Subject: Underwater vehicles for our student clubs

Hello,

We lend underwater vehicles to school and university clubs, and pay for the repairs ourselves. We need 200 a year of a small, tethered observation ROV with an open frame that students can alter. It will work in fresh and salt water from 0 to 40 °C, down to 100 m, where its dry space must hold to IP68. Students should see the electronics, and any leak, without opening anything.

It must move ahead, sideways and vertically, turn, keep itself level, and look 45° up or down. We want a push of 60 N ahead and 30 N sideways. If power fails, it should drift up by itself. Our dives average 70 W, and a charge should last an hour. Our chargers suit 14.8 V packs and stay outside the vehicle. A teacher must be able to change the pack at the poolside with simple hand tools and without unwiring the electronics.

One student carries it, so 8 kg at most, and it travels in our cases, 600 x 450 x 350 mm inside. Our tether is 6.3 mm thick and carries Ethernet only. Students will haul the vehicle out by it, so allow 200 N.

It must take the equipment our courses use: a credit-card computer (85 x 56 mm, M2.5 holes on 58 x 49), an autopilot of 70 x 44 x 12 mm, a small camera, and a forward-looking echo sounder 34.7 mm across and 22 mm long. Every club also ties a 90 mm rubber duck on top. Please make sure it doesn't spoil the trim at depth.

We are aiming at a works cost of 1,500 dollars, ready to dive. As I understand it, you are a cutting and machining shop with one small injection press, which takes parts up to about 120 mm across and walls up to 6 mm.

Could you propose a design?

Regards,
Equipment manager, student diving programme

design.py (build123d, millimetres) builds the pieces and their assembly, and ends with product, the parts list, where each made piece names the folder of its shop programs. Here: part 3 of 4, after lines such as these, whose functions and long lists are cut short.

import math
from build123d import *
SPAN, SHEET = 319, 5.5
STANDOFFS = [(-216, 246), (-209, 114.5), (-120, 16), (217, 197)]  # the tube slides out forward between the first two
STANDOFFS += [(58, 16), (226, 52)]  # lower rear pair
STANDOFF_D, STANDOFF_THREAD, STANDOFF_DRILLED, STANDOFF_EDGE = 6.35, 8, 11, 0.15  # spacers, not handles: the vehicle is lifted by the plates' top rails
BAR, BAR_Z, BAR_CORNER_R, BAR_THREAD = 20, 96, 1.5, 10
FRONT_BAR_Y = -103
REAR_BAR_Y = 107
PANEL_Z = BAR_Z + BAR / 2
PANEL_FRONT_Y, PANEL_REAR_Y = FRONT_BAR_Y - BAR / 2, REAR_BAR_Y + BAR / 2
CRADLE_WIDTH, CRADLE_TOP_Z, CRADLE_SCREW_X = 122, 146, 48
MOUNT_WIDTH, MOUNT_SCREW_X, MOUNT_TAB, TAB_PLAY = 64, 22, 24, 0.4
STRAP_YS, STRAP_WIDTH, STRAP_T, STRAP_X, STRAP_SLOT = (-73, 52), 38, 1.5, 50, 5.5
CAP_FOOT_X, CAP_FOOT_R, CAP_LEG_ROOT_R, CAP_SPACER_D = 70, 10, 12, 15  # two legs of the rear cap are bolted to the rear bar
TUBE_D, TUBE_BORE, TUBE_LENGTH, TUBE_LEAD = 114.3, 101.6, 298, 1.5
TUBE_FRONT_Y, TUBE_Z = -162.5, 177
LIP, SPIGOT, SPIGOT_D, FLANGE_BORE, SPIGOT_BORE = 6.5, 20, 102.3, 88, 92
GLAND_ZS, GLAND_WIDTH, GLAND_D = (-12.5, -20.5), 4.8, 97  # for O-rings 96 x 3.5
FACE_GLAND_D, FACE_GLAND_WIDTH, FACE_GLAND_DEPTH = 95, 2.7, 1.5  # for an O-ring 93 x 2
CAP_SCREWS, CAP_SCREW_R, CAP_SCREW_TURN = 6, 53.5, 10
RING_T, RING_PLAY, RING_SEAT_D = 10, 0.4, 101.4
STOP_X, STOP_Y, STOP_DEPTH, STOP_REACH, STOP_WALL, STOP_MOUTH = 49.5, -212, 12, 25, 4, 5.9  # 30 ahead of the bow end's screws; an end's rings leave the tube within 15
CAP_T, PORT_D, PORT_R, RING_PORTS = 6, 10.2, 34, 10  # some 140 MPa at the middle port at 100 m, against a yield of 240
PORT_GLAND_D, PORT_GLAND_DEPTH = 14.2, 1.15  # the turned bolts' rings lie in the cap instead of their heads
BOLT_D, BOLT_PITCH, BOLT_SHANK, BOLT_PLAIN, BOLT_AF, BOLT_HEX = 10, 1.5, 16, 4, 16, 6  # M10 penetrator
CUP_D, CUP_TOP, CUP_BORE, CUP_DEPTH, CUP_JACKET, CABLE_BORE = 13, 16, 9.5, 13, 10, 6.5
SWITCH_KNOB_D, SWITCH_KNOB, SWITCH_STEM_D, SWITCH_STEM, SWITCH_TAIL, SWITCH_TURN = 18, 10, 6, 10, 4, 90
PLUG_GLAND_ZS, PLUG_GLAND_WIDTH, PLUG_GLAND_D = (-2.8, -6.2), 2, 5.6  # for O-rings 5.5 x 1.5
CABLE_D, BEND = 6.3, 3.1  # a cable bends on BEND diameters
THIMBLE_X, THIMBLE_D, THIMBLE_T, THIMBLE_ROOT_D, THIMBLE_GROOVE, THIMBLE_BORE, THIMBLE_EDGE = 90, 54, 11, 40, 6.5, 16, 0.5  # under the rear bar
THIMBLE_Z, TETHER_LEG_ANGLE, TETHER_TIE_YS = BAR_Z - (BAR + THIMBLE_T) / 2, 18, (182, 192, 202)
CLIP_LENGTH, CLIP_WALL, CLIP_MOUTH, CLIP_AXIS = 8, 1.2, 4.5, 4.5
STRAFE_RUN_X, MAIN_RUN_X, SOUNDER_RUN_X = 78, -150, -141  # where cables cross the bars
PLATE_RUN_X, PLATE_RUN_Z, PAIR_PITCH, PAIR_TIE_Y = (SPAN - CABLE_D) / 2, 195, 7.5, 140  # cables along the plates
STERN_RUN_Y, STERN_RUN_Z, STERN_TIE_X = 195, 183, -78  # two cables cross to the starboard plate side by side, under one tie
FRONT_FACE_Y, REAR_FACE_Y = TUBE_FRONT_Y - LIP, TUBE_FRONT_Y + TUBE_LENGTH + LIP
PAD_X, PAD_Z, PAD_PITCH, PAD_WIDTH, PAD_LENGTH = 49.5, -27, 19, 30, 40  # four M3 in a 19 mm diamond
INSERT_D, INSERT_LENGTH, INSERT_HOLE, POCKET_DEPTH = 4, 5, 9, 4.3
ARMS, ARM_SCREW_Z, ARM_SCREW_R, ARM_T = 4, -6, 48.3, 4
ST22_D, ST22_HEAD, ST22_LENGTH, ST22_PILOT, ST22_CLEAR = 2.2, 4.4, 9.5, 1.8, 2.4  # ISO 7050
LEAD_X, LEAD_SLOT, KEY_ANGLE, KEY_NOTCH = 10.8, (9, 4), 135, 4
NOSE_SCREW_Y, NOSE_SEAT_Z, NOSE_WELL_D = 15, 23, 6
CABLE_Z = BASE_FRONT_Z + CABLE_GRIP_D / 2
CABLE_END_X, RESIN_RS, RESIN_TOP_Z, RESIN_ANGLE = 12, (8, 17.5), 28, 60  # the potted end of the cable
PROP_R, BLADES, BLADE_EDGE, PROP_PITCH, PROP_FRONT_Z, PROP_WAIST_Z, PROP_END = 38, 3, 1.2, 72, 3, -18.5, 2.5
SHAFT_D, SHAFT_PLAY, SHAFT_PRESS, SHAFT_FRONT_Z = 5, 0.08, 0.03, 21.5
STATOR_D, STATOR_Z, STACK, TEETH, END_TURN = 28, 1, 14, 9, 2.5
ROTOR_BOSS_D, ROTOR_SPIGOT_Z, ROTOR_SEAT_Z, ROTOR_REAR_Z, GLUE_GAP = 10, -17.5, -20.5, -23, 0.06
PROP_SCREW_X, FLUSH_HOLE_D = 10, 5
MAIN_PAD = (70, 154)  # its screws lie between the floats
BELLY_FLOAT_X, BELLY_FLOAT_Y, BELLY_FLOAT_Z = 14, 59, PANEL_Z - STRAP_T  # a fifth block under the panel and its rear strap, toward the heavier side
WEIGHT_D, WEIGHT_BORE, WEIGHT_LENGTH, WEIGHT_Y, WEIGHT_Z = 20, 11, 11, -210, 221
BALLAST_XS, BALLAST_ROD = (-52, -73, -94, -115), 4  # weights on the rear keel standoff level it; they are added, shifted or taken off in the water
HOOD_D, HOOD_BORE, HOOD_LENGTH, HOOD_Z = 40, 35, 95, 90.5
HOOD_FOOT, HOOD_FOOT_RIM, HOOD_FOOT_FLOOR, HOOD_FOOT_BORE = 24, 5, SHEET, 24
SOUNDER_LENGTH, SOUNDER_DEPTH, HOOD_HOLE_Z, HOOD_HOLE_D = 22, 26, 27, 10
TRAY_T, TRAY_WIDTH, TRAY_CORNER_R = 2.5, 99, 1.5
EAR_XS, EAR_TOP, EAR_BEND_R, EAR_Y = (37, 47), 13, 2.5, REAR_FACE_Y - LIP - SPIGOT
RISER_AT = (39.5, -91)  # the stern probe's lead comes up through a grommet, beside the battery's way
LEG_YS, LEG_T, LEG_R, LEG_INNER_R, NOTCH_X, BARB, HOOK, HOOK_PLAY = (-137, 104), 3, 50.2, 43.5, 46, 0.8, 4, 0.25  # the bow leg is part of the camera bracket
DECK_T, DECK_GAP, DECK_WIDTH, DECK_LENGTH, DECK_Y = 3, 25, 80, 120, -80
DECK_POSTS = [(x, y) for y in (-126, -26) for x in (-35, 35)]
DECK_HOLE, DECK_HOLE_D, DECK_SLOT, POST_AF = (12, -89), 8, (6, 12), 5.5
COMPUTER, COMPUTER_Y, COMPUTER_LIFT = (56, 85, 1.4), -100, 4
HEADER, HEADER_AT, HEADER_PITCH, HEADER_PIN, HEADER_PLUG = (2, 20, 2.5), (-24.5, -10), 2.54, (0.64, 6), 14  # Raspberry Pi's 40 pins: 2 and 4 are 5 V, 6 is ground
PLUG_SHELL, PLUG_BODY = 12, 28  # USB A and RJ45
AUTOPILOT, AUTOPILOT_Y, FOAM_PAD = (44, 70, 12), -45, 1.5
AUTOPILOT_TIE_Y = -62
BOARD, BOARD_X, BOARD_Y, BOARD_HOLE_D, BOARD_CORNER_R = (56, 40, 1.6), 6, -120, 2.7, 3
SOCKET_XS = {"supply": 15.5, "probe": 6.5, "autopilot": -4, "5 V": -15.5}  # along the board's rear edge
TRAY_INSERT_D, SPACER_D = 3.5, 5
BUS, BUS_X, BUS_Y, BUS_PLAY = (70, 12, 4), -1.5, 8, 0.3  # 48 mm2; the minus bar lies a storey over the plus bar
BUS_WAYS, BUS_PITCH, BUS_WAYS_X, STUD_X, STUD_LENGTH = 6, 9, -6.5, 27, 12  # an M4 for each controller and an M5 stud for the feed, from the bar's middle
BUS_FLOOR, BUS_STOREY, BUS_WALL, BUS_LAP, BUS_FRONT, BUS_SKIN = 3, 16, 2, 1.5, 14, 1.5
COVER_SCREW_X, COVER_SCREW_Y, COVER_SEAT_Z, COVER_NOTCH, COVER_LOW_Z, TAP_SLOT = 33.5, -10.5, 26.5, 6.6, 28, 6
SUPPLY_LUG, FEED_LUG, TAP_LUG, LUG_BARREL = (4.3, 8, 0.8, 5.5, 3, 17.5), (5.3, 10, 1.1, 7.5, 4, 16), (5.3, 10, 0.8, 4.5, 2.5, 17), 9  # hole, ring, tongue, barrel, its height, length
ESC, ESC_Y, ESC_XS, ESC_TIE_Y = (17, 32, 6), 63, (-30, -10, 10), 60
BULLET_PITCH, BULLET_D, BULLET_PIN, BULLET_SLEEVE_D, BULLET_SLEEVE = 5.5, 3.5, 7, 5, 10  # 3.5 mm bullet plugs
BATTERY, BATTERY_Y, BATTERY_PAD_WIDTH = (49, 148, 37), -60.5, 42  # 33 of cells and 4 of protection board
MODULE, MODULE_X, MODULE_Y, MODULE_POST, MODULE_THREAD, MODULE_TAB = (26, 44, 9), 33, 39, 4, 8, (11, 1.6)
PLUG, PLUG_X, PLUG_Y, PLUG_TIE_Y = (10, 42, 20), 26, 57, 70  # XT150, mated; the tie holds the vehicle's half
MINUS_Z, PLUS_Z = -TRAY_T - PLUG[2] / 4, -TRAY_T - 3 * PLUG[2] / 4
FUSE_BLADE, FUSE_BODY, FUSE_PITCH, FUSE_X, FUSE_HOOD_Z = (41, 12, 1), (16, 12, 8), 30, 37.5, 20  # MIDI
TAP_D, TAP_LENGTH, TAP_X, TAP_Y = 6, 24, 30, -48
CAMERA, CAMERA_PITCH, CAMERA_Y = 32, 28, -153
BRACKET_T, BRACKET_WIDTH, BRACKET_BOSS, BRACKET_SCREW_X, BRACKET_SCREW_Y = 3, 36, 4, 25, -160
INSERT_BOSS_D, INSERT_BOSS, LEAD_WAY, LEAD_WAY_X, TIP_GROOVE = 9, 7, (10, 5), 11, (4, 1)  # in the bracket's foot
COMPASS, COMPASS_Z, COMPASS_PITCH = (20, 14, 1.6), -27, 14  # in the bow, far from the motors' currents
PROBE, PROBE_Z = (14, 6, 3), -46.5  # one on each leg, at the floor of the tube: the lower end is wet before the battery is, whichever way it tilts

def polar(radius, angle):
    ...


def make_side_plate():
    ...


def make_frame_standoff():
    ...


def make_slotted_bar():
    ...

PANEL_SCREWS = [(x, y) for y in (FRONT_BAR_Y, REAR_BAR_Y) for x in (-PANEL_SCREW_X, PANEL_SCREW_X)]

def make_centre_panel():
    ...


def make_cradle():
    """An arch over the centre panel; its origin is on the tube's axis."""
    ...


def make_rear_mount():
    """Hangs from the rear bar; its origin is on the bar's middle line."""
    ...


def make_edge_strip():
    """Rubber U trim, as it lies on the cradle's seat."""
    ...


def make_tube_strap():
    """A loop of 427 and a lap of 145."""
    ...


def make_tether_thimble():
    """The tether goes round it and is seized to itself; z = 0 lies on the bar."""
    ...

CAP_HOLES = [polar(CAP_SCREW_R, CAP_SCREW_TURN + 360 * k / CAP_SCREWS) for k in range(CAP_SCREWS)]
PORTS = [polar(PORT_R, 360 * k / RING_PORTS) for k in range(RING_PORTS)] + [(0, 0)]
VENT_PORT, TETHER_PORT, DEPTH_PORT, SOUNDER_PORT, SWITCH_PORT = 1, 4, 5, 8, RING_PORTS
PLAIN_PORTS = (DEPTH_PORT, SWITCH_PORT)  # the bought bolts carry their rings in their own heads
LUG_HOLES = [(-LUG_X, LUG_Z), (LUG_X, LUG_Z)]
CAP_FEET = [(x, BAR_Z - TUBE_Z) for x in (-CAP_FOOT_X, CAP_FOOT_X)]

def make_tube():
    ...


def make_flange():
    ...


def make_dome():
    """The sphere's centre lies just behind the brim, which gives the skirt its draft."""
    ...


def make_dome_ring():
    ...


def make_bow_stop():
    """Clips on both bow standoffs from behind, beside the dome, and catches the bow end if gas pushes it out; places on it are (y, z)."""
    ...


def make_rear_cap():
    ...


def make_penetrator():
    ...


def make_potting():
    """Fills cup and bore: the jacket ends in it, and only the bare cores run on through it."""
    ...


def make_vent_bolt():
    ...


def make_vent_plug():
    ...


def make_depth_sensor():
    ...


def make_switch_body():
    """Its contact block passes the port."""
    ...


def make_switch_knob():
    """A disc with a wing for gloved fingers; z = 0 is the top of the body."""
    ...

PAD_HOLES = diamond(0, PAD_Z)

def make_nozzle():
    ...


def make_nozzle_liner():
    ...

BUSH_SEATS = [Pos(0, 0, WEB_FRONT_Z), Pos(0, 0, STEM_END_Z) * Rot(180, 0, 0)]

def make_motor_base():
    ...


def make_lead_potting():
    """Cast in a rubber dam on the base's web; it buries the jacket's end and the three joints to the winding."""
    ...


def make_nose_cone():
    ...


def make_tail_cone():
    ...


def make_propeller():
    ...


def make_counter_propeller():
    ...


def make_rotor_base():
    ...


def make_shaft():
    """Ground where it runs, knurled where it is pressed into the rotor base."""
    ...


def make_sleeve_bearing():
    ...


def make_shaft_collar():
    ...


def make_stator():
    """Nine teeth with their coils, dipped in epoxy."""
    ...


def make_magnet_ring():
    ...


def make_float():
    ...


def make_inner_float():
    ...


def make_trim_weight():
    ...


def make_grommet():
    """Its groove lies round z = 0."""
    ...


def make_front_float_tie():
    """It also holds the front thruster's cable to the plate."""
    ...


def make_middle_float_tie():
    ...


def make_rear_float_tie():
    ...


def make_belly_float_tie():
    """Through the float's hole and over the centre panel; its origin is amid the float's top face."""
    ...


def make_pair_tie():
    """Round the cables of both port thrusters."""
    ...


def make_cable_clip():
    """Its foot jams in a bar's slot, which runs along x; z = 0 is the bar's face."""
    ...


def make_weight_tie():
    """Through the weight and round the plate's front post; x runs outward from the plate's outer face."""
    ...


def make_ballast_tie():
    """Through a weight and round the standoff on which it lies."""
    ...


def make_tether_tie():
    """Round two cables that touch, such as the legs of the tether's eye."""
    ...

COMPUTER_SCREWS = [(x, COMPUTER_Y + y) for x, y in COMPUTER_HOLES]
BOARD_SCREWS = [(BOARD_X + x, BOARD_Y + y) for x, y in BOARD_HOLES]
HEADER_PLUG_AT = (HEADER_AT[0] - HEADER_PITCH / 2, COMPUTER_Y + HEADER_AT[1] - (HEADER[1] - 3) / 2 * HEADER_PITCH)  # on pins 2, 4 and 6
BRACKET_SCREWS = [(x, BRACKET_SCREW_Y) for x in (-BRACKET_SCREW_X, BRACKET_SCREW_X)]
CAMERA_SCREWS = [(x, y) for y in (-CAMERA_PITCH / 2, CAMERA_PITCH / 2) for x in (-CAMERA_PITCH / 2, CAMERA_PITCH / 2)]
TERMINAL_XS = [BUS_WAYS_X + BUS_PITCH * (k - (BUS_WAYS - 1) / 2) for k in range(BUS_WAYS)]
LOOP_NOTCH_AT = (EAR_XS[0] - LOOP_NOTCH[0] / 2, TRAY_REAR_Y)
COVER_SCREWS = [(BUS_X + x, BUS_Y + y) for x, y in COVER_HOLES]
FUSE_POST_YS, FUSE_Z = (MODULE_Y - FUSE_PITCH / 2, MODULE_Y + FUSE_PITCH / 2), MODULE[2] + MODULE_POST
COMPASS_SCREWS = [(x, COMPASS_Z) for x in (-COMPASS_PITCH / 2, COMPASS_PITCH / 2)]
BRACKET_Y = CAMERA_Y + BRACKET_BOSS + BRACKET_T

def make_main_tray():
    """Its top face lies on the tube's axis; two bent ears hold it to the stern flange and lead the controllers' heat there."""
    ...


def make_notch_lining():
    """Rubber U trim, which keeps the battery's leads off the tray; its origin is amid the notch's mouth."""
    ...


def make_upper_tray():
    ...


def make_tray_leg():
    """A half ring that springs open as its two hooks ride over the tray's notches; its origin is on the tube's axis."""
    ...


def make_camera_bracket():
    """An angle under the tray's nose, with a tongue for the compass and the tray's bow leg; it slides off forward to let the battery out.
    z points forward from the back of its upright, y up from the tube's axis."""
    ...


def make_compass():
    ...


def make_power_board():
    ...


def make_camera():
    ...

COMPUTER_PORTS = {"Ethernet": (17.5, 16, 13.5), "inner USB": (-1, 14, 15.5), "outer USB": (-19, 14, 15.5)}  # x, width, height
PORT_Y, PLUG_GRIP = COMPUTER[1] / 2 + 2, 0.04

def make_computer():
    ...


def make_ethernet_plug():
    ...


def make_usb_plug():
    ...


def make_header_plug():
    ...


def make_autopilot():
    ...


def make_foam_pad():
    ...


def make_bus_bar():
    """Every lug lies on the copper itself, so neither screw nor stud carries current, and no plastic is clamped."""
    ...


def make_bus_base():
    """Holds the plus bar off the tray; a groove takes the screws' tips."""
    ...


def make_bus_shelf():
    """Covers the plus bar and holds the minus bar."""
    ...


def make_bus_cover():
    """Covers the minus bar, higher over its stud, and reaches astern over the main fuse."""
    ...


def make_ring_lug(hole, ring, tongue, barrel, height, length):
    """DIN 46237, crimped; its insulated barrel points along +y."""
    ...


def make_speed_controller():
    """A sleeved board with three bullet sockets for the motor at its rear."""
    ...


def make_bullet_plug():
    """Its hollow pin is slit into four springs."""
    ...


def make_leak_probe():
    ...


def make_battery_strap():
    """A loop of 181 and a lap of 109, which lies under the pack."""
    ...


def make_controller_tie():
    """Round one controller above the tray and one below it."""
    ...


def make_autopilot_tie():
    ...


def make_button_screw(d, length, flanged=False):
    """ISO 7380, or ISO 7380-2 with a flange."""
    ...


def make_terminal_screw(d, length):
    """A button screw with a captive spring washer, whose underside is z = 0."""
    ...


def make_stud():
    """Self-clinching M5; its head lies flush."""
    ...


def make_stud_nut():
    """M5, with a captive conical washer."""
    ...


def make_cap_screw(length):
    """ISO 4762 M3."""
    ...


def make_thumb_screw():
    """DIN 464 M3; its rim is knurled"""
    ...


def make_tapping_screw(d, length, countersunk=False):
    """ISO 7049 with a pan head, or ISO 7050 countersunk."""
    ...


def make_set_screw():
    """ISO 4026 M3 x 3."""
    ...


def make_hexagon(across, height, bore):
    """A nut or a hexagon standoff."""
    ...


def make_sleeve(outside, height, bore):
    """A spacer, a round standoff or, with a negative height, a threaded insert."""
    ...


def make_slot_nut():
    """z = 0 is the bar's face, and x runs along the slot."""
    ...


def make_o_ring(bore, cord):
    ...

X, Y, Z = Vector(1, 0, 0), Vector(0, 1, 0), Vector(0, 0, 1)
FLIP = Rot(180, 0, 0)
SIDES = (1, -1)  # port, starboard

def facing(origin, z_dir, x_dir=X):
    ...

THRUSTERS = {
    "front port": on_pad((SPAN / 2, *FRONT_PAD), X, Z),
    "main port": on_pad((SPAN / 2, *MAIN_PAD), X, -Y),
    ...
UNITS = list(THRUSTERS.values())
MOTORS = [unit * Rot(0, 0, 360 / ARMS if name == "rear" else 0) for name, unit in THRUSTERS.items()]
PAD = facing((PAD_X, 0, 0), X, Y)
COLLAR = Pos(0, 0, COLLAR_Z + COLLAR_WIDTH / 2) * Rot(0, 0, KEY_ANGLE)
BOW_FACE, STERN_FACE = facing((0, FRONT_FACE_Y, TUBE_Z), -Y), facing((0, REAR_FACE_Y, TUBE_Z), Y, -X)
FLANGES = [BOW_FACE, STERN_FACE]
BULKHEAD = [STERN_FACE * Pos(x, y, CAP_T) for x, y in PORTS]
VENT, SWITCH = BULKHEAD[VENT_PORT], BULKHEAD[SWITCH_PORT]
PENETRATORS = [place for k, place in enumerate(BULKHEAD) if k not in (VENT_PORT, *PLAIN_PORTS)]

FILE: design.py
PORT_RINGS = [place * Pos(0, 0, -PORT_GLAND_DEPTH / 2) for place in (*PENETRATORS, VENT)] + [BULKHEAD[k] * Pos(0, 0, PORT_GLAND_DEPTH / 2) for k in PLAIN_PORTS]
CRADLES = [facing((0, PANEL_FRONT_Y, TUBE_Z), -Y), facing((0, PANEL_REAR_Y, TUBE_Z), Y, -X)]
FRONT_BAR_FACE, REAR_BAR_FACE = facing((0, PANEL_FRONT_Y, BAR_Z), -Y), facing((0, PANEL_REAR_Y, BAR_Z), Y, -X)
SLOT_FIXINGS = [Pos(x, y, PANEL_Z) for x, y in PANEL_SCREWS]
SLOT_FIXINGS += [face * Pos(side * x, 0, 0) for face, x in ((FRONT_BAR_FACE, CRADLE_SCREW_X), (REAR_BAR_FACE, CRADLE_SCREW_X), (REAR_BAR_FACE, MOUNT_SCREW_X)) for side in SIDES]
THIMBLE = facing((THIMBLE_X, REAR_BAR_Y, BAR_Z - BAR / 2), -Z)
SLOT_FIXINGS += [FRONT_BAR_FACE, THIMBLE]
CAP_FIXINGS = [REAR_BAR_FACE * Pos(x, 0) for x, _ in CAP_FEET]
CAP_SPACER = REAR_FACE_Y - PANEL_REAR_Y
CLIPS = [(SOUNDER_RUN_X, FRONT_BAR_Y), *[(x, REAR_BAR_Y) for x in (SOUNDER_RUN_X, MAIN_RUN_X, STRAFE_RUN_X)]]
HOOD = FRONT_BAR_FACE * Pos(0, HOOD_Z - BAR_Z, HOOD_FOOT_RIM)
OUTER_X = SPAN / 2 + SHEET
WEIGHTS = [(side * (OUTER_X + WEIGHT_D / 2), WEIGHT_Y, WEIGHT_Z) for side in SIDES]

WEIGHTS += [(x, STANDOFFS[BALLAST_ROD][0], STANDOFFS[BALLAST_ROD][1] + (STANDOFF_D + WEIGHT_D) / 2) for x in BALLAST_XS]
TRAY = Pos(0, 0, TUBE_Z)
DECK_Z = DECK_GAP + DECK_T
ESCS = [TRAY * Pos(x, ESC_Y, z) for z in (ESC[2] / 2, -TRAY_T - ESC[2] / 2) for x in ESC_XS]
CAMERA_FACE = facing((0, CAMERA_Y, TUBE_Z), -Y)
FUSE_FACE = facing((FUSE_X, MODULE_Y, TUBE_Z + FUSE_Z), Z, Y)
FUSE_POSTS = [TRAY * Pos(FUSE_X, y, FUSE_Z + FUSE_BLADE[2]) for y in FUSE_POST_YS]
BUS_HOUSING = TRAY * Pos(BUS_X, BUS_Y)
BUSES = [BUS_HOUSING * Pos(0, 0, BUS_FLOOR + z) for z in (0, BUS_STOREY)]  # plus, minus
TERMINALS = [bus * Pos(x, 0, BUS[2]) for bus in BUSES for x in TERMINAL_XS]
FEED_LUGS = [FUSE_POSTS[1], BUSES[1] * Pos(STUD_X, 0, BUS[2])]
TAP_LUGS = [bus * Pos(STUD_X, 0, BUS[2] + feed) * Rot(0, 0, 180) for bus, feed in zip(BUSES, (MODULE_TAB[1], FEED_LUG[2]))]
BULLETS = [esc * facing((x, ESC[1] / 2 + BULLET_SLEEVE, 0), Y) for esc in ESCS for x in (-BULLET_PITCH, 0, BULLET_PITCH)]
PROBES = [facing((0, y + LEG_T / 2, TUBE_Z + PROBE_Z), Y) for y in LEG_YS]
HEADER_TOP = COMPUTER_LIFT + COMPUTER[2] + HEADER[2]
PLUGS = [TRAY * Pos(x, COMPUTER_Y + PORT_Y, COMPUTER_LIFT + COMPUTER[2] + 6) for x, _, _ in COMPUTER_PORTS.values()]


def across(x, y, z=TUBE_Z):
    """For a band that lies in a plane across the vehicle."""
    return facing((x, y, z), -Y)


# ---------------------------------------------------------------- cables


def cable(d, finish, *corners, place=Pos()):
    """Lies straight between its corners and bends round each; a fourth number gives a corner a wider radius."""
    points = [(place * Pos(*tuple(corner)[:3])).position for corner in corners]
    ways = [(b - a).normalized() for a, b in zip(points, points[1:])]
    through = [(points[0], ways[0])]
    for corner, point, into, out in zip(corners[1:], points[1:], ways, ways[1:]):
        radius, half = max((*corner, 0)[3], BEND * d), math.radians(into.get_angle(out)) / 2
        reach, middle = radius * math.tan(half), (out - into).normalized() * radius * (1 / math.cos(half) - 1)
        through += [(point - into * reach, into), (point + middle, (into + out).normalized()), (point + out * reach, out)]
    through.append((points[-1], ways[-1]))
    through = through[:1] + [stop for last, stop in zip(through, through[1:]) if (stop[0] - last[0]).length > 0.05]
    return {"d": d, "finish": finish, "through": [["frame", [round(v, 2) for v in p], [round(v, 3) for v in way]] for p, way in through]}


BLACK_LEAD, RED_LEAD, WHITE_LEAD = "black rubber", "red rubber", "white rubber"
PHASES = ("blue rubber", WHITE_LEAD, "green rubber")
INSIDE_Y, JACKET_END_Y, OUTSIDE_Y = (REAR_FACE_Y + CAP_T + z for z in (-BOLT_SHANK, CUP_TOP - CUP_JACKET, CUP_TOP + 25))
CABLE_TURN_X, PHASE_D, BATTERY_LEAD_D = 41, 2.2, 6  # three cores of 16 AWG; 8 AWG
FOLD, FOLD_Y = 14, 70  # the phases' service loops: from layer to layer, and how far forward they reach
CORES = [polar(1.3, angle) for angle in (210, 90, 330)]  # as they lie in a penetrator
MAIN_CABLE_Y, BAR_RUN_Z, PAIR_X = MAIN_PAD[0] + PAD_Z - CABLE_Z, PANEL_Z + CLIP_AXIS, PLATE_RUN_X - PAIR_PITCH
# for each thruster: its port in the rear cap, its controller, how much further aft its cable first turns, and the cable's next corners on the way to the thruster
FEEDS = {
    "front port": (2, 1, 4, [(16, 203, 268, 35), (100, 201, 246, 60), (PLATE_RUN_X, 192, PLATE_RUN_Z), (PLATE_RUN_X, -120, PLATE_RUN_Z)]),
    "main port": (3, 2, 0, [(46, 195, 260, 35), (112, 192, 233, 60), (PAIR_X, 182, PLATE_RUN_Z), (PAIR_X, MAIN_CABLE_Y, PLATE_RUN_Z)]),
    "rear": (7, 4, 0, [(84, 197, 160), (84, 173, 120)]),
    "strafing": (6, 5, 20, [(STRAFE_RUN_X, 205, BAR_RUN_Z), (STRAFE_RUN_X, 85, BAR_RUN_Z), (76, 55, 97.5)]),
    "front starboard": (0, 0, 3, [(-66, STERN_RUN_Y, STERN_RUN_Z), (-105, STERN_RUN_Y, STERN_RUN_Z), (-PLATE_RUN_X, STERN_RUN_Y, PLATE_RUN_Z), (-PLATE_RUN_X, -120, PLATE_RUN_Z)]),
    "main starboard": (9, 3, 0, [(MAIN_RUN_X, 187, 132), (MAIN_RUN_X, 140, BAR_RUN_Z), (MAIN_RUN_X, MAIN_CABLE_Y, BAR_RUN_Z)]),
}


def through_cap(port, further=0):
    """From the jacket's end, inside the resin, straight aft to the cable's first corner."""
    x, _, z = BULKHEAD[port].position
    return [(x, JACKET_END_Y, z), (x, OUTSIDE_Y + further, z)]


def tether_eye():
    """Forward along the seizing, round the thimble and aft again."""
    r, leg = (THIMBLE_ROOT_D + CABLE_D) / 2, CABLE_D / 2
    wide = r * math.tan(math.radians(45 + TETHER_LEG_ANGLE / 2))
    throat = REAR_BAR_Y - r + (wide - leg) / math.tan(math.radians(TETHER_LEG_ANGLE))
    half = [(leg, TETHER_TIE_YS[-1] + 26, 0), (leg, throat, 0), (wide, REAR_BAR_Y - r, r)]
    return [(THIMBLE_X + side * x, y, THIMBLE_Z, radius) for side, corners in ((1, half), (-1, half[::-1])) for x, y, radius in corners]


def wet_cables():
    runs = []
    for motor, (port, _, further, corners) in zip(MOTORS, FEEDS.values()):
        runs.append(cable(CABLE_D, BLACK_LEAD, *through_cap(port, further), *corners, *[(motor * Pos(x, 0, CABLE_Z)).position for x in (CABLE_TURN_X, CABLE_END_X)]))
        # the winding's three leads are soldered to the cores inside the resin
        for y, colour in zip((-PHASE_D, 0, PHASE_D), PHASES):
            runs.append(cable(PHASE_D, colour, (LEAD_X, y, CABLE_Z), (LEAD_X, y, STATOR_Z + END_TURN), place=motor))
    free_x = THIMBLE_X - CABLE_D / 2
    runs.append(cable(CABLE_D, WHITE_LEAD, *through_cap(TETHER_PORT, 17), (40, 209, 256, 28), (124, 208, 226, 35), (129, 208, 160), *tether_eye()[:-1], (free_x, 255, THIMBLE_Z, 40), (free_x, 295, CABLE_D / 2), (free_x, 330, CABLE_D / 2)))
    hole_y = PANEL_FRONT_Y - HOOD_FOOT_RIM - HOOD_HOLE_Z
    sounder_y = PANEL_FRONT_Y - HOOD_FOOT_RIM - HOOD_LENGTH + SOUNDER_DEPTH + SOUNDER_LENGTH
    runs.append(cable(CABLE_D, WHITE_LEAD, *through_cap(SOUNDER_PORT, 19), *[(x, STERN_RUN_Y, STERN_RUN_Z - CABLE_D) for x in (-62, SOUNDER_RUN_X)], (SOUNDER_RUN_X, 204, BAR_RUN_Z), (SOUNDER_RUN_X, hole_y, BAR_RUN_Z), (-70, hole_y, HOOD_Z), (0, hole_y, HOOD_Z), (0, sounder_y, HOOD_Z)))
    return runs


def dry_cables():
    """Inside the tube; z is measured from its axis."""
    runs = []

    def lead(d, finish, *corners):
        runs.append(cable(d, finish, *corners, place=TRAY))

    def port(k):
        return BULKHEAD[k].position.X, BULKHEAD[k].position.Z - TUBE_Z

    def at(place, *offset):
        return tuple((place * Pos(*offset)).position - Z * TUBE_Z)

    def mouth(place, lug):
        return at(place, 0, lug[5], lug[4])

    def fold(x, z, ahead, astern, aside, up):
        """A service loop: forward, back and forward again, each run so far beside or over the last."""
        return [(x + n * aside, y, z + n * up) for n, y in ((0, ahead), (1, ahead), (1, astern), (2, astern))]

    esc_front, cap_turn = ESC_Y - ESC[1] / 2, INSIDE_Y - 8
    header_y, header_z = AUTOPILOT_Y + AUTOPILOT[1] / 2 + 2, DECK_Z + FOAM_PAD + AUTOPILOT[2] / 2
    # battery to plug; from there a loop through the tray's notch, plus to the fuse and minus to its bus; the loop rolls astern as the plug is drawn apart
    pack_y, plug_front, plug_rear = BATTERY_Y + BATTERY[1] / 2, PLUG_Y - PLUG[1] / 2, PLUG_Y + PLUG[1] / 2
    loop_y, (fuse, minus) = plug_rear + 26, (mouth(lug, FEED_LUG) for lug in FEED_LUGS)
    for z, colour in ((PLUS_Z, RED_LEAD), (MINUS_Z, BLACK_LEAD)):
        lead(BATTERY_LEAD_D, colour, (20.5, pack_y, z - 2), (20.5, pack_y + 6, z - 2), (PLUG_X, plug_front - 6, z), (PLUG_X, plug_front, z))
    lead(BATTERY_LEAD_D, RED_LEAD, (PLUG_X, plug_rear, PLUS_Z), (PLUG_X, loop_y, PLUS_Z), (FUSE_X, loop_y, fuse[2] + 1.5), fuse)
    lead(BATTERY_LEAD_D, BLACK_LEAD, (PLUG_X, plug_rear, MINUS_Z), (PLUG_X, loop_y, MINUS_Z), (23, loop_y, 31), (minus[0], 36, minus[2]), minus)
    # the module's ground, its sensor to the autopilot, and the switch to the module
    x, y, z = mouth(TERMINALS[-1], SUPPLY_LUG)
    lead(1.4, BLACK_LEAD, (22, 36, MODULE[2]), (22, 36, 15), (x + 2.1, 36, z), (x + 2.1, y, z))
    lead(2, "yellow rubber", (22, 46, MODULE[2]), (22, 46, 15), (17, 44, 36), (12, 20, header_z), (12, header_y, header_z))
    for x in (-0.8, 0.8):
        lead(1.4, RED_LEAD, (x, INSIDE_Y - SWITCH_TAIL, 0), (x, 122 + x, 0), (43.2 + x, 107 + x, 20), *fold(43.2 + x, 20, 72, 98, 0, -8.8), (43.2 + x, MODULE_Y + MODULE[1] / 2, 2.4))
    # each controller: supply, pulse lead and three phases; every lead from the cap has a loop that lets the cap come 50 off its flange
    for k, number, *_ in FEEDS.values():
        x, _, z = at(ESCS[number], 0, 0, 0)
        column, up = number % 3, 1 if z > 0 else -1
        for bus, apart, turns, colour in ((0, 6.6, (31.5, 38.5), RED_LEAD), (1, 3, (37, 37), BLACK_LEAD)):
            lug, end_x = mouth(TERMINALS[bus * BUS_WAYS + 2 * column + (up < 0)], SUPPLY_LUG), x - up * apart
            lead(2.8, colour, lug, (lug[0], turns[0], lug[2]), (end_x, turns[1], z), (end_x, esc_front, z))
        pin, (y, level) = 4 * column - 5, (41.5, header_z + 3) if up > 0 else (39, header_z + 1)
        lead(1.6, WHITE_LEAD, (x, esc_front, z), (x, y, z), (x, y, level), (pin, 3, level), (pin, header_y, level))
        (px, pz), outer = port(k), z + 2 * up * FOLD
        for step, (u, v), colour in zip((-1, 0, 1), CORES, PHASES):
            bx, by, _ = at(BULLETS[3 * number + 1 + step], 0, 0, BULLET_SLEEVE)
            start = [(px + u, JACKET_END_Y, pz + v), (px + u, cap_turn + (v if outer > pz else -v), pz + v), (x + 4 * step, 92 if up > 0 else 82, outer)]
            loop = fold(x + 4 * step, outer, FOLD_Y, by + 7.5, 0.75 * step, -up * FOLD)
            lead(PHASE_D, colour, *start, *loop, (bx, by, z))
    # sensors in the rear cap and the tether's pairs
    for k, start, x, level, pin in ((DEPTH_PORT, INSIDE_Y, 33, 41, 10), (SOUNDER_PORT, JACKET_END_Y, -19, 43.5, -10)):
        (px, pz), outer = port(k), 1.8 * pin
        lead(2, "yellow rubber", (px, start, pz), (px, cap_turn + 1, pz), (x, cap_turn + 1, 25), (outer, 100, level), *fold(outer, level, 55, 85, -1.25 * pin, 0), (-0.7 * pin, 50, level), (pin, 12, level), (pin, 0, header_z + 3), (pin, header_y, header_z + 3))
    (ex, plug_y, plug_z), (ux, _, _), (cx, _, _) = [at(plug, 0, PLUG_BODY, 0) for plug in PLUGS]
    (px, pz), coil = port(TETHER_PORT), [(32, 102, 32.5), (32, 52, 33), (8, 52, 36), (8, 80, 36), (30, 80, 37), (30, 45, 37)]
    lead(3.5, "grey rubber", (px, JACKET_END_Y, pz), (px, 120, pz), *coil, (38, 24, 27), (38.5, 6, 27), (41, -16.5, 10), (ex, -16.5, plug_z), (ex, plug_y, plug_z))
    # USB to the autopilot and the camera; the camera bracket's three leads each have a loop between the trays, so that it comes off with all plugged in
    lead(3, BLACK_LEAD, (ux, plug_y, plug_z), (ux, -15, plug_z), (-32, -10, 33), (-32, AUTOPILOT_Y, 33), (-AUTOPILOT[0] / 2, AUTOPILOT_Y, 33))
    lead(3, BLACK_LEAD, (cx, plug_y, plug_z), (cx, -18, plug_z), (-42, -18, plug_z), (-42, -70, 18), *fold(-42, 18, -120, -82, 21, 0), (0, -120, 18), (0, -138, 10), (0, CAMERA_Y + 3.5, 10))
    # the power board's four sockets, and the compass
    edge_y, z, riser_y = BOARD_Y + BOARD[1] / 2, DECK_Z + COMPUTER_LIFT + BOARD[2] + 3, DECK_HOLE[1]
    socket_y, pilot_y, tap_z, x = edge_y - 3, AUTOPILOT_Y - AUTOPILOT[1] / 2 - 1, DECK_Z + TAP_D / 2, BOARD_X + SOCKET_XS["supply"]
    plus, minus = (mouth(lug, TAP_LUG) for lug in TAP_LUGS)
    lead(1.6, RED_LEAD, plus, (plus[0], -14, plus[2]), (plus[0] + 1, -14, 20), (TAP_X, -16, tap_z), (TAP_X, TAP_Y + TAP_LENGTH / 2, tap_z))
    lead(1.6, RED_LEAD, (TAP_X, TAP_Y - TAP_LENGTH / 2, tap_z), (TAP_X, -80, tap_z), (x - 1.25, -87, tap_z + 1), (x - 1.25, -96, z), (x - 1.25, socket_y, z))
    lead(1.6, BLACK_LEAD, minus, (minus[0], -12, minus[2]), (24.5, -20, 34), (24.5, -84, 36), (x + 1.25, -94, z), (x + 1.25, socket_y, z))
    for step, level, colour in ((1, z - 1.5, BLACK_LEAD), (0, z + 1.5, RED_LEAD)):
        x, y, pin = BOARD_X + SOCKET_XS["5 V"] + 2.5 * step - 1.25, edge_y + 3 + 2.5 * step, (HEADER_PLUG_AT[0], HEADER_PLUG_AT[1] + step * HEADER_PITCH)
        lead(1.6, colour, (x, socket_y, z), (x, y, z), (pin[0], y, level), (*pin, level), (*pin, HEADER_TOP + HEADER_PLUG))
    x = BOARD_X + SOCKET_XS["autopilot"]
    lead(2, "yellow rubber", (x, edge_y, z), (x, edge_y + 5, z), (-10, -86, 34.5), (-10, pilot_y, 34.5))
    # both leak probes share one plug; the stern one's lead keeps clear of the bracket and of the battery's way
    way_y = BRACKET_Y + 2
    bow = [(31.5, -142, -22), (LEAD_WAY_X + 1, way_y, -11), (LEAD_WAY_X + 1, way_y, 20), *fold(LEAD_WAY_X + 19, 20, -135, -103, -9, 0)[::-1], (LEAD_WAY_X + 19, riser_y - 2, 20)]
    stern = [(22, 88, -32), (29, 40, -28), (29, -70, -28), (*RISER_AT, -24), (*RISER_AT, 23)]
    for aside, probe, way, along in zip((-0.8, 0.8), PROBES, ([(21, -43.5), (30, -38), (31.5, -26)], [(17, -43), (22, -34)]), (bow, stern)):
        x, (px, py, pz) = BOARD_X + SOCKET_XS["probe"] + aside, at(probe, PROBE[0] / 2, 0, PROBE[2] / 2)
        lead(1.4, WHITE_LEAD, (px, py, pz), *[(u, py + 2, v) for u, v in way], *along, (x, riser_y - 2, along[-1][2]), (x, riser_y - 2, z), (x, edge_y, z))
    x, y = LEAD_WAY_X - 1.5, CAMERA_Y - COMPASS[2] / 2
    loop = [(10.5, riser_y + 2, 16), (x + 20, riser_y + 2, 16), *fold(x + 20, 16, -135, -100, -10, 0), (x, way_y, 16)]
    lead(1.6, "yellow rubber", (10, pilot_y, 34.5), (10.5, riser_y + 2, 34.5), *loop, (x, way_y, -11), (17, way_y, COMPASS_Z + 2), (17, y, COMPASS_Z), (COMPASS[0] / 2, y, COMPASS_Z))
    return runs


# ---------------------------------------------------------------- order of assembly


def copies(piece, count, first=1):
    return [f"{piece}-{n}" for n in range(first, first + count)]


def of_unit(piece, k, each=1):
    """The copies of a piece that belong to thruster k."""
    return copies(piece, each, k * each + 1)


def propeller_of(k):
    return f"Propeller-{k + 1}" if k < 4 else f"Counter propeller-{k - 3}"


def put(names, way=None, travel=30):
    step = {"put": [names] if isinstance(names, str) else names}
    return step if way is None else {**step, "from": [round(v, 4) for v in way], "travel": travel}


def tied(*names):
    return [{"put": [name], "in_place": "tied"} for name in names]


def thruster_steps(k, name):
    axes = Plane(UNITS[k])
    nose, pad = axes.z_dir, axes.x_dir
    front_bush, rear_bush = of_unit("Sleeve bearing", k, 2)
    rotor = [put(of_unit("Rotor base", k)), put(of_unit("Shaft", k), -nose, 50), put(of_unit("Magnet ring", k), nose, 50), put(propeller_of(k), -nose), put(of_unit("Propeller screw", k, 2), -nose)]
    motor = [
        put(of_unit("Motor base", k)), put(of_unit("Stator", k), -nose), {"put": of_unit("Lead potting", k), "in_place": "poured"}, put(front_bush, nose), put(rear_bush, -nose), put(f"@{name} rotor", -nose, 50),
        put(of_unit("Shaft collar", k), nose), put(of_unit("Set screw", k), Plane(MOTORS[k] * COLLAR).x_dir),
        put(of_unit("Nose cone", k), nose), put(of_unit("Nose screw", k, 2), nose), put(f"@{name} duct", -nose, 50),
        *[put(screw, pad.rotate(Axis((0, 0, 0), nose), 90 * n)) for n, screw in enumerate(of_unit("Arm screw", k, ARMS))],
        put(of_unit("Tail cone", k), -nose)]
    ring = [put(of_unit("Nozzle", k)), put(of_unit("Pad insert", k, 4), pad), put(of_unit("Nozzle liner", k), nose, 50)]
    return [{"group": f"{name} rotor", "steps": rotor}, {"group": f"{name} duct", "steps": ring}, {"group": f"{name} thruster", "steps": motor}]


def mount_thruster(name, way=None):
    k = list(THRUSTERS).index(name)
    pad = Plane(UNITS[k]).x_dir
    return [put(f"@{name} thruster", way or -pad, 110), put(of_unit("Thruster screw", k, 4), pad)]


def bus_steps(k):
    """The lugs of one bar."""
    return [put(of_unit("Supply lug", k, BUS_WAYS), Z), put(of_unit("Bus screw", k, BUS_WAYS), Z), put(of_unit("Tap lug", k), Z), put(of_unit("Stud nut", k), Z)]


def probe_steps(n):
    return [put(f"Leak probe-{n}", Y), put(f"Probe screw-{n}", Y), put(f"Probe nut-{n}", -Y)]


def assembly_order():
    # cables have no steps: each is potted in its own loose penetrator, which goes into the cap only when the cap is on the frame; the leads pass the stern
    # flange and the phases are plugged in while the tray lies in the cradles, 50 ahead of the cap; the RJ45 is crimped on the open tray
    # to charge or change the battery: switch off, open the vent, undo the duck's tie and the straps, slide both bow stops 10 outward, pry the tube off the stern flange and draw it right off forward
    # with the bow end; cap and tray stay on the frame with all their wiring. Slacken both thumb screws, slide the camera bracket off the prongs and lay it on the
    # upper tray; part the battery's plug, open its straps and draw it straight out at the bow. A hand backs the cap while the tube is pushed home; the vent is shut last
    steps = [step for k, name in enumerate(THRUSTERS) for step in thruster_steps(k, name)]
    for plate, side in enumerate(("port", "starboard"), 1):
        steps.append({"group": f"{side} side", "steps": [put(f"Side plate-{plate}"), put(f"Inner float-{plate}", -X * SIDES[plate - 1]), *mount_thruster(f"front {side}"), *mount_thruster(f"main {side}")]})
    steps += [
        *[{"group": f"{pole} bus", "steps": [put(f"Bus bar-{n}"), put(f"Feed stud-{n}", -Z)]} for n, pole in enumerate(("plus", "minus"), 1)],
        {"group": "stern leg", "steps": [put("Tray leg-1"), *probe_steps(2)]},
        {"group": "camera", "steps": [
            put("Camera bracket-1"), put(copies("Bracket insert", 2), Z), *probe_steps(1), put(["Camera-1", "Compass-1"], -Y), put(copies("Camera screw", 6), -Y), put(copies("Bracket screw", 2), Z)]},
        {"group": "bow end", "steps": [
            put("Flange-1"), put("Bore O-ring-1", Y), put("Bore O-ring-2", Y), put("Face O-ring-1", -Y), put("Dome-1", -Y), put("Dome ring-1", -Y, 50), put(copies("Cap screw", 6), -Y)]},
        {"group": "vent plug", "steps": [put("Vent plug-1"), put("Plug O-ring-1", -Y), put("Plug O-ring-2", -Y)]},
        {"group": "depth sensor", "steps": [put("Depth sensor-1"), put("Port O-ring-10", -Y)]},
        {"group": "switch", "steps": [put(["Switch body-1", "Switch knob-1"]), put("Port O-ring-11", -Y)]},
        *[{"group": f"cable end {n}", "steps": [put(f"Penetrator-{n}"), {"put": [f"Potting-{n}"], "in_place": "poured"}]} for n in range(1, len(PENETRATORS) + 1)],
        {"group": "stern end", "steps": [
            put("Flange-2"), put("Bore O-ring-3", -Y), put("Bore O-ring-4", -Y), put("Face O-ring-2", Y), put("Main tray-1", -Y), put(copies("Ear screw", 2), -Y), put("Notch lining-1", Y, 60),
            put(copies("Tray standoff", 4), Z), put(copies("Tray screw", 4), -Z), put("Grommet-2", Z, 10), put("@stern leg", -Z, 60),
            put(copies("Speed controller", 3), Z), put(copies("Speed controller", 3, 4), -Z),
            put("Bus base-1", Z), put("@plus bus", Z), put("Power module-1", Z), put(copies("Module screw", 2), -Z), *bus_steps(0),
            put("Bus shelf-1", Z), put("@minus bus", Z), put("Main fuse-1", Z), put(copies("Feed lug", 2), Z), put(copies("Fuse screw", 2), Z), *bus_steps(1),
            put("Bus cover-1", Z), put(copies("Cover screw", 2), Z, 40), *tied(*copies("Controller tie", 3)),
            put(copies("Board spacer", 4), Z), put("Computer-1", Z), put(copies("Board screw", 4), Z), put(copies("USB plug", 2), Y, PLUG_SHELL + 2),
            put("Battery pad-1", -Z), put("Battery plug-1", -Z), *tied("Plug tie-1"),
            {"put": copies("Bullet plug", 9), "path": [[0, BULLET_PIN + 1, 0], [0, 0, 60]]}, put(copies("Bullet plug", 9, 10), Y, 70)]},
        {"group": "upper deck", "steps": [
            put("Upper tray-1"), put(copies("Tray insert", 4), Z), put("Tap fuse-1", Z), *tied("Fuse tie-1"), put("Foam pad-1", Z), put("Autopilot-1", Z), *tied("Autopilot tie-1")]},
        {"group": "sounder", "steps": [put("Sounder hood-1"), put("Grommet-1", -X, 10), put("Echo sounder-1", -Y, 70)]},
        put(copies("Slotted bar", 2)), put(copies("Slot nut", len(SLOT_FIXINGS + CAP_FIXINGS)) + copies("Cable clip", 4), X, 330),
        put("Centre panel-1", Z), put(copies("Slot screw", 4), Z), put("Tether thimble-1", -Z), put("Slot screw-12", -Z),
        put("Cradle-1", -Y), put(copies("Slot screw", 2, 5), -Y), put("Cradle-2", Y), put("Rear mount-1", Y), put(copies("Slot screw", 4, 7), Y), put(copies("Edge strip", 2), Z),
        put("Hood foot-1", -Y), put("Slot screw-11", -Y), put("@sounder", -Y), put("Hood screw-1", -Z), *tied("Hood tie-1"),
        *mount_thruster("strafing"),
        put("@port side", X, 110), put(copies("Bar screw", 2), X), put(copies("Frame standoff", 6), -X), put(copies("Standoff screw", 6), X),
        put("@starboard side", -X, 110), put(copies("Bar screw", 2, 3) + copies("Standoff screw", 6, 7), -X),
        put(copies("Cap spacer", 2), Y), put("Rear cap-1", Z, 160), put(copies("Leg screw", 2), Y, 40), put(copies("Port O-ring", 9), Y, 10),
        *[put(f"@cable end {n}", Y, 20) for n in range(1, len(PENETRATORS) + 1)], put("Vent bolt-1", Y), put("@depth sensor", Y), put("@switch", Y), put(copies("Bulkhead nut", len(PORTS)), -Y),
        put("@stern end", -Y, 50), put(copies("Stern screw", CAP_SCREWS), Y), *mount_thruster("rear", -Z),
        put("Ethernet plug-1", Y, PLUG_SHELL + 2), put("Header plug-1", Z), put("@upper deck", Z, 60), put(copies("Tray screw", 4, 5), Z),
        put(copies("Board spacer", 4, 5), Z), put("Power board-1", Z), put(copies("Board screw", 4, 5), Z),
        put("Battery-1", -Y, 260), *tied(*copies("Battery strap", 2)), put("@camera", -Y, 110),
        put("Tube-1", -Y, 400), put("@bow end", -Y, 120), put("@vent plug", Y), *tied(*copies("Tube strap", 2), *copies("Tether tie", len(TETHER_TIE_YS))),
        {"put": copies("Bow stop", 2), "path": [[0, STOP_DEPTH + 2, 0], [0, 0, 200]]},
        {"put": ["Float-5"], "path": [[0, 0, -40], [-100 - BELLY_FLOAT_X, 0, 0], [0, -80, 0], [0, 0, -70]]}, *tied(*copies("Belly float tie", 2)),
        put(copies("Float", 2), X), put(copies("Float", 2, 3), -X), *tied(*copies("Front float tie", 4), *copies("Middle float tie", 2), *copies("Rear float tie", 2), "Pair tie-1", "Stern tie-1"),
        put("Trim weight-1", X), put("Trim weight-2", -X), *tied(*copies("Weight tie", 2)), put("Duck-1", Z, 60), *tied("Duck tie-1"),
        put(copies("Trim weight", len(BALLAST_XS), 3), Y), *tied(*copies("Ballast tie", len(BALLAST_XS)))]
    return steps


def joins():
    listed = []
    for k in range(len(UNITS)):
        n = k + 1
        listed += [[bush, f"Motor base-{n}", "press"] for bush in of_unit("Sleeve bearing", k, 2)]
        listed += [[insert, f"Nozzle-{n}", "press"] for insert in of_unit("Pad insert", k, 4)]  # knurled and set hot
        listed += [[f"Stator-{n}", f"Motor base-{n}", "glue"], [f"Tail cone-{n}", f"Nozzle-{n}", "glue"], [f"Nozzle liner-{n}", f"Nozzle-{n}", "glue"],
                   [f"Shaft-{n}", f"Rotor base-{n}", "press"], [f"Magnet ring-{n}", f"Rotor base-{n}", "glue"], [f"Lead potting-{n}", f"Motor base-{n}", "glue"]]
    listed += [[f"Potting-{n}", f"Penetrator-{n}", "glue"] for n in range(1, len(PENETRATORS) + 1)]
    # the rings' friction holds each flange in the tube, and under water the pressure outside; the vent lets it go, and gas from a bad cell pushes an end out at a fifth of a bar, until the bow stops catch it
    listed += [[ring, gripped, "press"] for n, ring in enumerate(copies("Bore O-ring", 4)) for gripped in ("Tube-1", f"Flange-{n // 2 + 1}")]
    listed += [[insert, "Upper tray-1", "press"] for insert in copies("Tray insert", 4)]  # knurled and set hot
    listed += [[insert, "Camera bracket-1", "press"] for insert in copies("Bracket insert", 2)]  # knurled and set hot
    listed += [[f"Cable clip-{n}", f"Slotted bar-{1 if y == FRONT_BAR_Y else 2}", "clamp"] for n, (_, y) in enumerate(CLIPS, 1)]
    listed += [[plug, "Computer-1", "press"] for plug in ("Ethernet plug-1", *copies("USB plug", 2), "Header plug-1")]  # held by their latch and their springs
    listed += [[plug, f"Speed controller-{k // 3 + 1}", "press"] for k, plug in enumerate(copies("Bullet plug", len(BULLETS)))]  # held by their springs
    listed += [[f"Feed stud-{n}", f"Bus bar-{n}", "press"] for n in (1, 2)]
    listed += [["Autopilot-1", "Foam pad-1", "glue"], ["Battery pad-1", "Main tray-1", "glue"], ["Notch lining-1", "Main tray-1", "clamp"], ["Grommet-1", "Sounder hood-1", "snap"], ["Echo sounder-1", "Sounder hood-1", "glue"]]
    bands = {"Autopilot tie-1": ["Autopilot-1", "Upper tray-1"], "Duck tie-1": ["Duck-1", "Tube-1"], "Hood tie-1": ["Sounder hood-1"], "Plug tie-1": ["Battery plug-1", "Main tray-1"], "Fuse tie-1": ["Tap fuse-1", "Upper tray-1"]}
    # the tray's legs are drawn concentric with the tube; the front one sinks 0.6 and lies on the bore
    listed += [["Tray leg-1", "Main tray-1", "snap"], ["Grommet-2", "Main tray-1", "snap"]]
    listed += [[stop, rod, "snap"] for stop in copies("Bow stop", 2) for rod in copies("Frame standoff", 2)]
    for n in (1, 2):
        listed += [[f"Edge strip-{n}", f"Cradle-{n}", "clamp"], [f"Inner float-{n}", f"Side plate-{n}", "glue"]]  # an elastic marine adhesive
        bands |= {f"Tube strap-{n}": ["Tube-1", "Centre panel-1"], f"Battery strap-{n}": ["Battery-1", "Main tray-1"], f"Weight tie-{n}": [f"Trim weight-{n}", f"Side plate-{n}"]}
        bands |= {f"Front float tie-{k}": [f"Float-{2 * n - 1}", f"Side plate-{n}"] for k in (2 * n - 1, 2 * n)}
        bands |= {f"{name} float tie-{n}": [f"Float-{2 * n}", f"Side plate-{n}"] for name in ("Middle", "Rear")}
    bands |= {band: ["Float-5", "Centre panel-1"] for band in copies("Belly float tie", 2)}
    bands |= {ballast: [f"Trim weight-{n}", f"Frame standoff-{BALLAST_ROD + 1}"] for n, ballast in enumerate(copies("Ballast tie", len(BALLAST_XS)), 3)}
    bands |= {f"Controller tie-{n}": [f"Speed controller-{n}", f"Speed controller-{n + 3}", "Main tray-1"] for n in (1, 2, 3)}
    return listed + [[band, held, "tie"] for band, holds in bands.items() for held in holds]


if __name__ == "__main__":
    side_plate, standoff, bar, cradle, strip, strap = make_side_plate(), make_frame_standoff(), make_slotted_bar(), make_cradle(), make_edge_strip(), make_tube_strap()
    flange, penetrator, potting, grommet, esc = make_flange(), make_penetrator(), make_potting(), make_grommet(), make_speed_controller()
    nozzle, base, nose, tail, prop, counter_prop = make_nozzle(), make_motor_base(), make_nose_cone(), make_tail_cone(), make_propeller(), make_counter_propeller()
    stator, magnets, rotor_base, shaft, bush, collar = make_stator(), make_magnet_ring(), make_rotor_base(), make_shaft(), make_sleeve_bearing(), make_shaft_collar()
    liner, block, inner_float, weight, usb_plug, battery_strap = make_nozzle_liner(), make_float(), make_inner_float(), make_trim_weight(), make_usb_plug(), make_battery_strap()
    front_tie, middle_tie, rear_tie, weight_tie = make_front_float_tie(), make_middle_float_tie(), make_rear_float_tie(), make_weight_tie()
    esc_tie, tether_tie, ballast_tie, belly_tie = make_controller_tie(), make_tether_tie(), make_ballast_tie(), make_belly_float_tie()
    clip, bus_bar, lead_potting, probe, bullet = make_cable_clip(), make_bus_bar(), make_lead_potting(), make_leak_probe(), make_bullet_plug()
    bow_stop = make_bow_stop()
    supply_lug, feed_lug, tap_lug = (make_ring_lug(*size) for size in (SUPPLY_LUG, FEED_LUG, TAP_LUG))
    bus_screw, fuse_screw, stud, stud_nut = make_terminal_screw(4, 6), make_terminal_screw(5, 10), make_stud(), make_stud_nut()
    m25x8, m3x8, thumb_screw = make_button_screw(2.5, 8), make_button_screw(3, 8), make_thumb_screw()
    m3x10, m4x10, m5x10, m5x12, m5x35 = (make_button_screw(*size, flanged=True) for size in ((3, 10), (4, 10), (5, 10), (5, 12), (5, 35)))

    cap_screw, stern_screw, cover_screw, set_screw, slot_nut = make_cap_screw(16), make_cap_screw(12), make_cap_screw(30), make_set_screw(), make_slot_nut()
    arm_screw, nose_screw, camera_screw = make_tapping_screw(ST22_D, ST22_LENGTH, True), make_tapping_screw(2.9, 9.5), make_tapping_screw(ST22_D, 6.5)
    m25_nut, m10_nut, post = make_hexagon(5, 2, 2.5), make_hexagon(16, 5, BOLT_D), make_hexagon(POST_AF, DECK_GAP, 3)
    cap_spacer, spacer = make_sleeve(CAP_SPACER_D, CAP_SPACER, 5.3), make_sleeve(SPACER_D, COMPUTER_LIFT, BOARD_HOLE_D)
    insert, tray_insert = make_sleeve(INSERT_D, -INSERT_LENGTH, 3), make_sleeve(TRAY_INSERT_D, -DECK_T, 2.5)
    bore_ring, face_ring, port_ring, plug_ring = make_o_ring(96, 3.5), make_o_ring(93, 2), make_o_ring(10, 1.5), make_o_ring(5.5, 1.5)

    assembly = Compound(children=[
        *[facing((x, 0, 0), X, Y) * side_plate for x in (SPAN / 2, -OUTER_X)],  # Side plate
        *[facing((0, y, z), X, Y) * standoff for y, z in STANDOFFS],  # Frame standoff
        *[facing((side * OUTER_X, y, z), X * side, Y) * m4x10 for side in SIDES for y, z in STANDOFFS],  # Standoff screw
        *[facing((0, y, BAR_Z), X, Y) * bar for y in (FRONT_BAR_Y, REAR_BAR_Y)],  # Slotted bar
        *[facing((side * OUTER_X, y, BAR_Z), X * side, Y) * m5x12 for side in SIDES for y in (FRONT_BAR_Y, REAR_BAR_Y)],  # Bar screw
        *[place * slot_nut for place in SLOT_FIXINGS + CAP_FIXINGS],  # Slot nut
        *[place * Pos(0, 0, SHEET) * m5x10 for place in SLOT_FIXINGS],  # Slot screw
        Pos(0, 0, PANEL_Z) * make_centre_panel(),  # Centre panel-1
        *[place * cradle for place in CRADLES],  # Cradle
        *[place * strip for place in CRADLES],  # Edge strip
        *[place * cap_spacer for place in CAP_FIXINGS],  # Cap spacer
        *[place * Pos(0, 0, CAP_SPACER + CAP_T - PORT_GLAND_DEPTH) * m5x35 for place in CAP_FIXINGS],  # Leg screw
        REAR_BAR_FACE * make_rear_mount(),  # Rear mount-1
        *[across(0, y) * strap for y in STRAP_YS],  # Tube strap
        THIMBLE * make_tether_thimble(),  # Tether thimble-1
        *[across(THIMBLE_X, y, THIMBLE_Z) * tether_tie for y in TETHER_TIE_YS],  # Tether tie
        *[Pos(x, y, PANEL_Z) * clip for x, y in CLIPS],  # Cable clip
        across(PAIR_X, PAIR_TIE_Y, PLATE_RUN_Z) * make_pair_tie(),  # Pair tie-1
        facing((STERN_TIE_X, STERN_RUN_Y, STERN_RUN_Z - CABLE_D / 2), X, Z) * tether_tie,  # Stern tie-1

        BOW_FACE * Pos(0, 0, -LIP - TUBE_LENGTH) * make_tube(),  # Tube-1
        *[place * flange for place in FLANGES],  # Flange
        *[place * Pos(0, 0, z) * bore_ring for place in FLANGES for z in GLAND_ZS],  # Bore O-ring
        *[place * Pos(0, 0, -FACE_GLAND_DEPTH / 2) * face_ring for place in FLANGES],  # Face O-ring
        BOW_FACE * make_dome(),  # Dome-1
        BOW_FACE * make_dome_ring(),  # Dome ring-1
        *[facing((x, 0, 0), X, Y) * bow_stop for x in (STOP_X, -STOP_X - SHEET)],  # Bow stop
        STERN_FACE * make_rear_cap(),  # Rear cap-1
        *[BOW_FACE * Pos(x, y, RING_T) * cap_screw for x, y in CAP_HOLES],  # Cap screw
        *[STERN_FACE * Pos(x, y, CAP_T) * stern_screw for x, y in CAP_HOLES],  # Stern screw
        *[place * penetrator for place in PENETRATORS],  # Penetrator
        *[place * potting for place in PENETRATORS],  # Potting
        VENT * make_vent_bolt(),  # Vent bolt-1
        VENT * Pos(0, 0, CUP_TOP) * make_vent_plug(),  # Vent plug-1
        *[VENT * Pos(0, 0, CUP_TOP + z) * plug_ring for z in PLUG_GLAND_ZS],  # Plug O-ring
        BULKHEAD[DEPTH_PORT] * make_depth_sensor(),  # Depth sensor-1
        SWITCH * make_switch_body(),  # Switch body-1
        SWITCH * Pos(0, 0, CUP_TOP) * make_switch_knob(),  # Switch knob-1
        *[place * port_ring for place in PORT_RINGS],  # Port O-ring
        *[place * Pos(0, 0, -CAP_T) * FLIP * m10_nut for place in BULKHEAD],  # Bulkhead nut

        *[unit * nozzle for unit in UNITS],  # Nozzle
        *[unit * liner for unit in UNITS],  # Nozzle liner
        *[unit * PAD * Pos(u, v) * insert for unit in UNITS for u, v in PAD_HOLES],  # Pad insert
        *[unit * PAD * Pos(u, v, SHEET) * m3x10 for unit in UNITS for u, v in PAD_HOLES],  # Thruster screw
        *[motor * base for motor in MOTORS],  # Motor base
        *[motor * lead_potting for motor in MOTORS],  # Lead potting
        *[unit * Rot(0, 0, 360 * k / ARMS) * facing((ARM_SCREW_R, 0, ARM_SCREW_Z), X, Y) * arm_screw for unit in UNITS for k in range(ARMS)],  # Arm screw
        *[motor * stator for motor in MOTORS],  # Stator
        *[unit * place * bush for unit in UNITS for place in BUSH_SEATS],  # Sleeve bearing
        *[motor * nose for motor in MOTORS],  # Nose cone
        *[motor * Pos(0, side * NOSE_SCREW_Y, NOSE_SEAT_Z) * nose_screw for motor in MOTORS for side in SIDES],  # Nose screw
        *[unit * tail for unit in UNITS],  # Tail cone
        *[unit * shaft for unit in UNITS],  # Shaft
        *[unit * rotor_base for unit in UNITS],  # Rotor base
        *[unit * magnets for unit in UNITS],  # Magnet ring
        *[motor * COLLAR * collar for motor in MOTORS],  # Shaft collar
        *[motor * COLLAR * facing(((SHAFT_D - SHAFT_PLAY) / 2 + 3, 0, 0), X, Y) * set_screw for motor in MOTORS],  # Set screw
        *[unit * prop for unit in UNITS[:4]],  # Propeller
        *[unit * counter_prop for unit in UNITS[4:]],  # Counter propeller
        *[unit * Pos(side * PROP_SCREW_X, 0, ROTOR_REAR_Z - PROP_END) * FLIP * m3x8 for unit in UNITS for side in SIDES],  # Propeller screw

        TRAY * make_main_tray(),  # Main tray-1
        *[across(x, EAR_Y - TRAY_T, TUBE_Z + z) * m3x8 for x, z in LUG_HOLES],  # Ear screw
        TRAY * Pos(*LOOP_NOTCH_AT, -TRAY_T / 2) * make_notch_lining(),  # Notch lining-1
        across(0, LEG_YS[1]) * make_tray_leg(),  # Tray leg-1
        *[place * probe for place in PROBES],  # Leak probe
        *[place * Pos(0, 0, PROBE[2]) * m25x8 for place in PROBES],  # Probe screw
        *[place * Pos(0, 0, -LEG_T) * FLIP * m25_nut for place in PROBES],  # Probe nut
        *[TRAY * Pos(x, y) * post for x, y in DECK_POSTS],  # Tray standoff
        TRAY * Pos(0, 0, DECK_GAP) * make_upper_tray(),  # Upper tray-1
        *[TRAY * Pos(x, y) * place * m3x8 for place in (Pos(0, 0, -TRAY_T) * FLIP, Pos(0, 0, DECK_Z)) for x, y in DECK_POSTS],  # Tray screw
        TRAY * Pos(0, COMPUTER_Y, COMPUTER_LIFT) * make_computer(),  # Computer-1
        PLUGS[0] * make_ethernet_plug(),  # Ethernet plug-1
        *[place * usb_plug for place in PLUGS[1:]],  # USB plug
        TRAY * Pos(*HEADER_PLUG_AT, HEADER_TOP) * make_header_plug(),  # Header plug-1
        TRAY * Pos(BOARD_X, BOARD_Y, DECK_Z + COMPUTER_LIFT) * make_power_board(),  # Power board-1
        *[TRAY * Pos(x, y, DECK_Z) * tray_insert for x, y in BOARD_SCREWS],  # Tray insert
        *[TRAY * Pos(x, y, z) * spacer for z, holes in ((0, COMPUTER_SCREWS), (DECK_Z, BOARD_SCREWS)) for x, y in holes],  # Board spacer
        *[TRAY * Pos(x, y, z + COMPUTER_LIFT) * m25x8 for z, holes in ((COMPUTER[2], COMPUTER_SCREWS), (DECK_Z + BOARD[2], BOARD_SCREWS)) for x, y in holes],  # Board screw
        TRAY * Pos(0, AUTOPILOT_Y, DECK_Z) * make_foam_pad(),  # Foam pad-1
        TRAY * Pos(0, AUTOPILOT_Y, DECK_Z + FOAM_PAD) * make_autopilot(),  # Autopilot-1
        across(0, AUTOPILOT_TIE_Y, TUBE_Z + DECK_GAP) * make_autopilot_tie(),  # Autopilot tie-1
        BUS_HOUSING * make_bus_base(),  # Bus base-1
        BUS_HOUSING * make_bus_shelf(),  # Bus shelf-1
        BUS_HOUSING * make_bus_cover(),  # Bus cover-1
        *[TRAY * Pos(x, y, COVER_SEAT_Z) * cover_screw for x, y in COVER_SCREWS],  # Cover screw
        *[place * bus_bar for place in BUSES],  # Bus bar
        *[place * Pos(STUD_X, 0) * stud for place in BUSES],  # Feed stud
        *[place * supply_lug for place in TERMINALS],  # Supply lug
        *[place * Pos(0, 0, SUPPLY_LUG[2]) * bus_screw for place in TERMINALS],  # Bus screw
        *[place * feed_lug for place in FEED_LUGS],  # Feed lug
        *[place * tap_lug for place in TAP_LUGS],  # Tap lug
        *[place * Pos(0, 0, TAP_LUG[2]) * stud_nut for place in TAP_LUGS],  # Stud nut
        CAMERA_FACE * Pos(0, 0, -BRACKET_BOSS - BRACKET_T) * make_camera_bracket(),  # Camera bracket-1
        *[TRAY * Pos(x, y) * thumb_screw for x, y in BRACKET_SCREWS],  # Bracket screw
        *[TRAY * Pos(x, y, -TRAY_T) * insert for x, y in BRACKET_SCREWS],  # Bracket insert
        CAMERA_FACE * make_camera(),  # Camera-1
        CAMERA_FACE * Pos(0, COMPASS_Z) * make_compass(),  # Compass-1
        *[CAMERA_FACE * Pos(x, y, COMPASS[2]) * camera_screw for x, y in CAMERA_SCREWS + COMPASS_SCREWS],  # Camera screw
        *[place * esc for place in ESCS],  # Speed controller
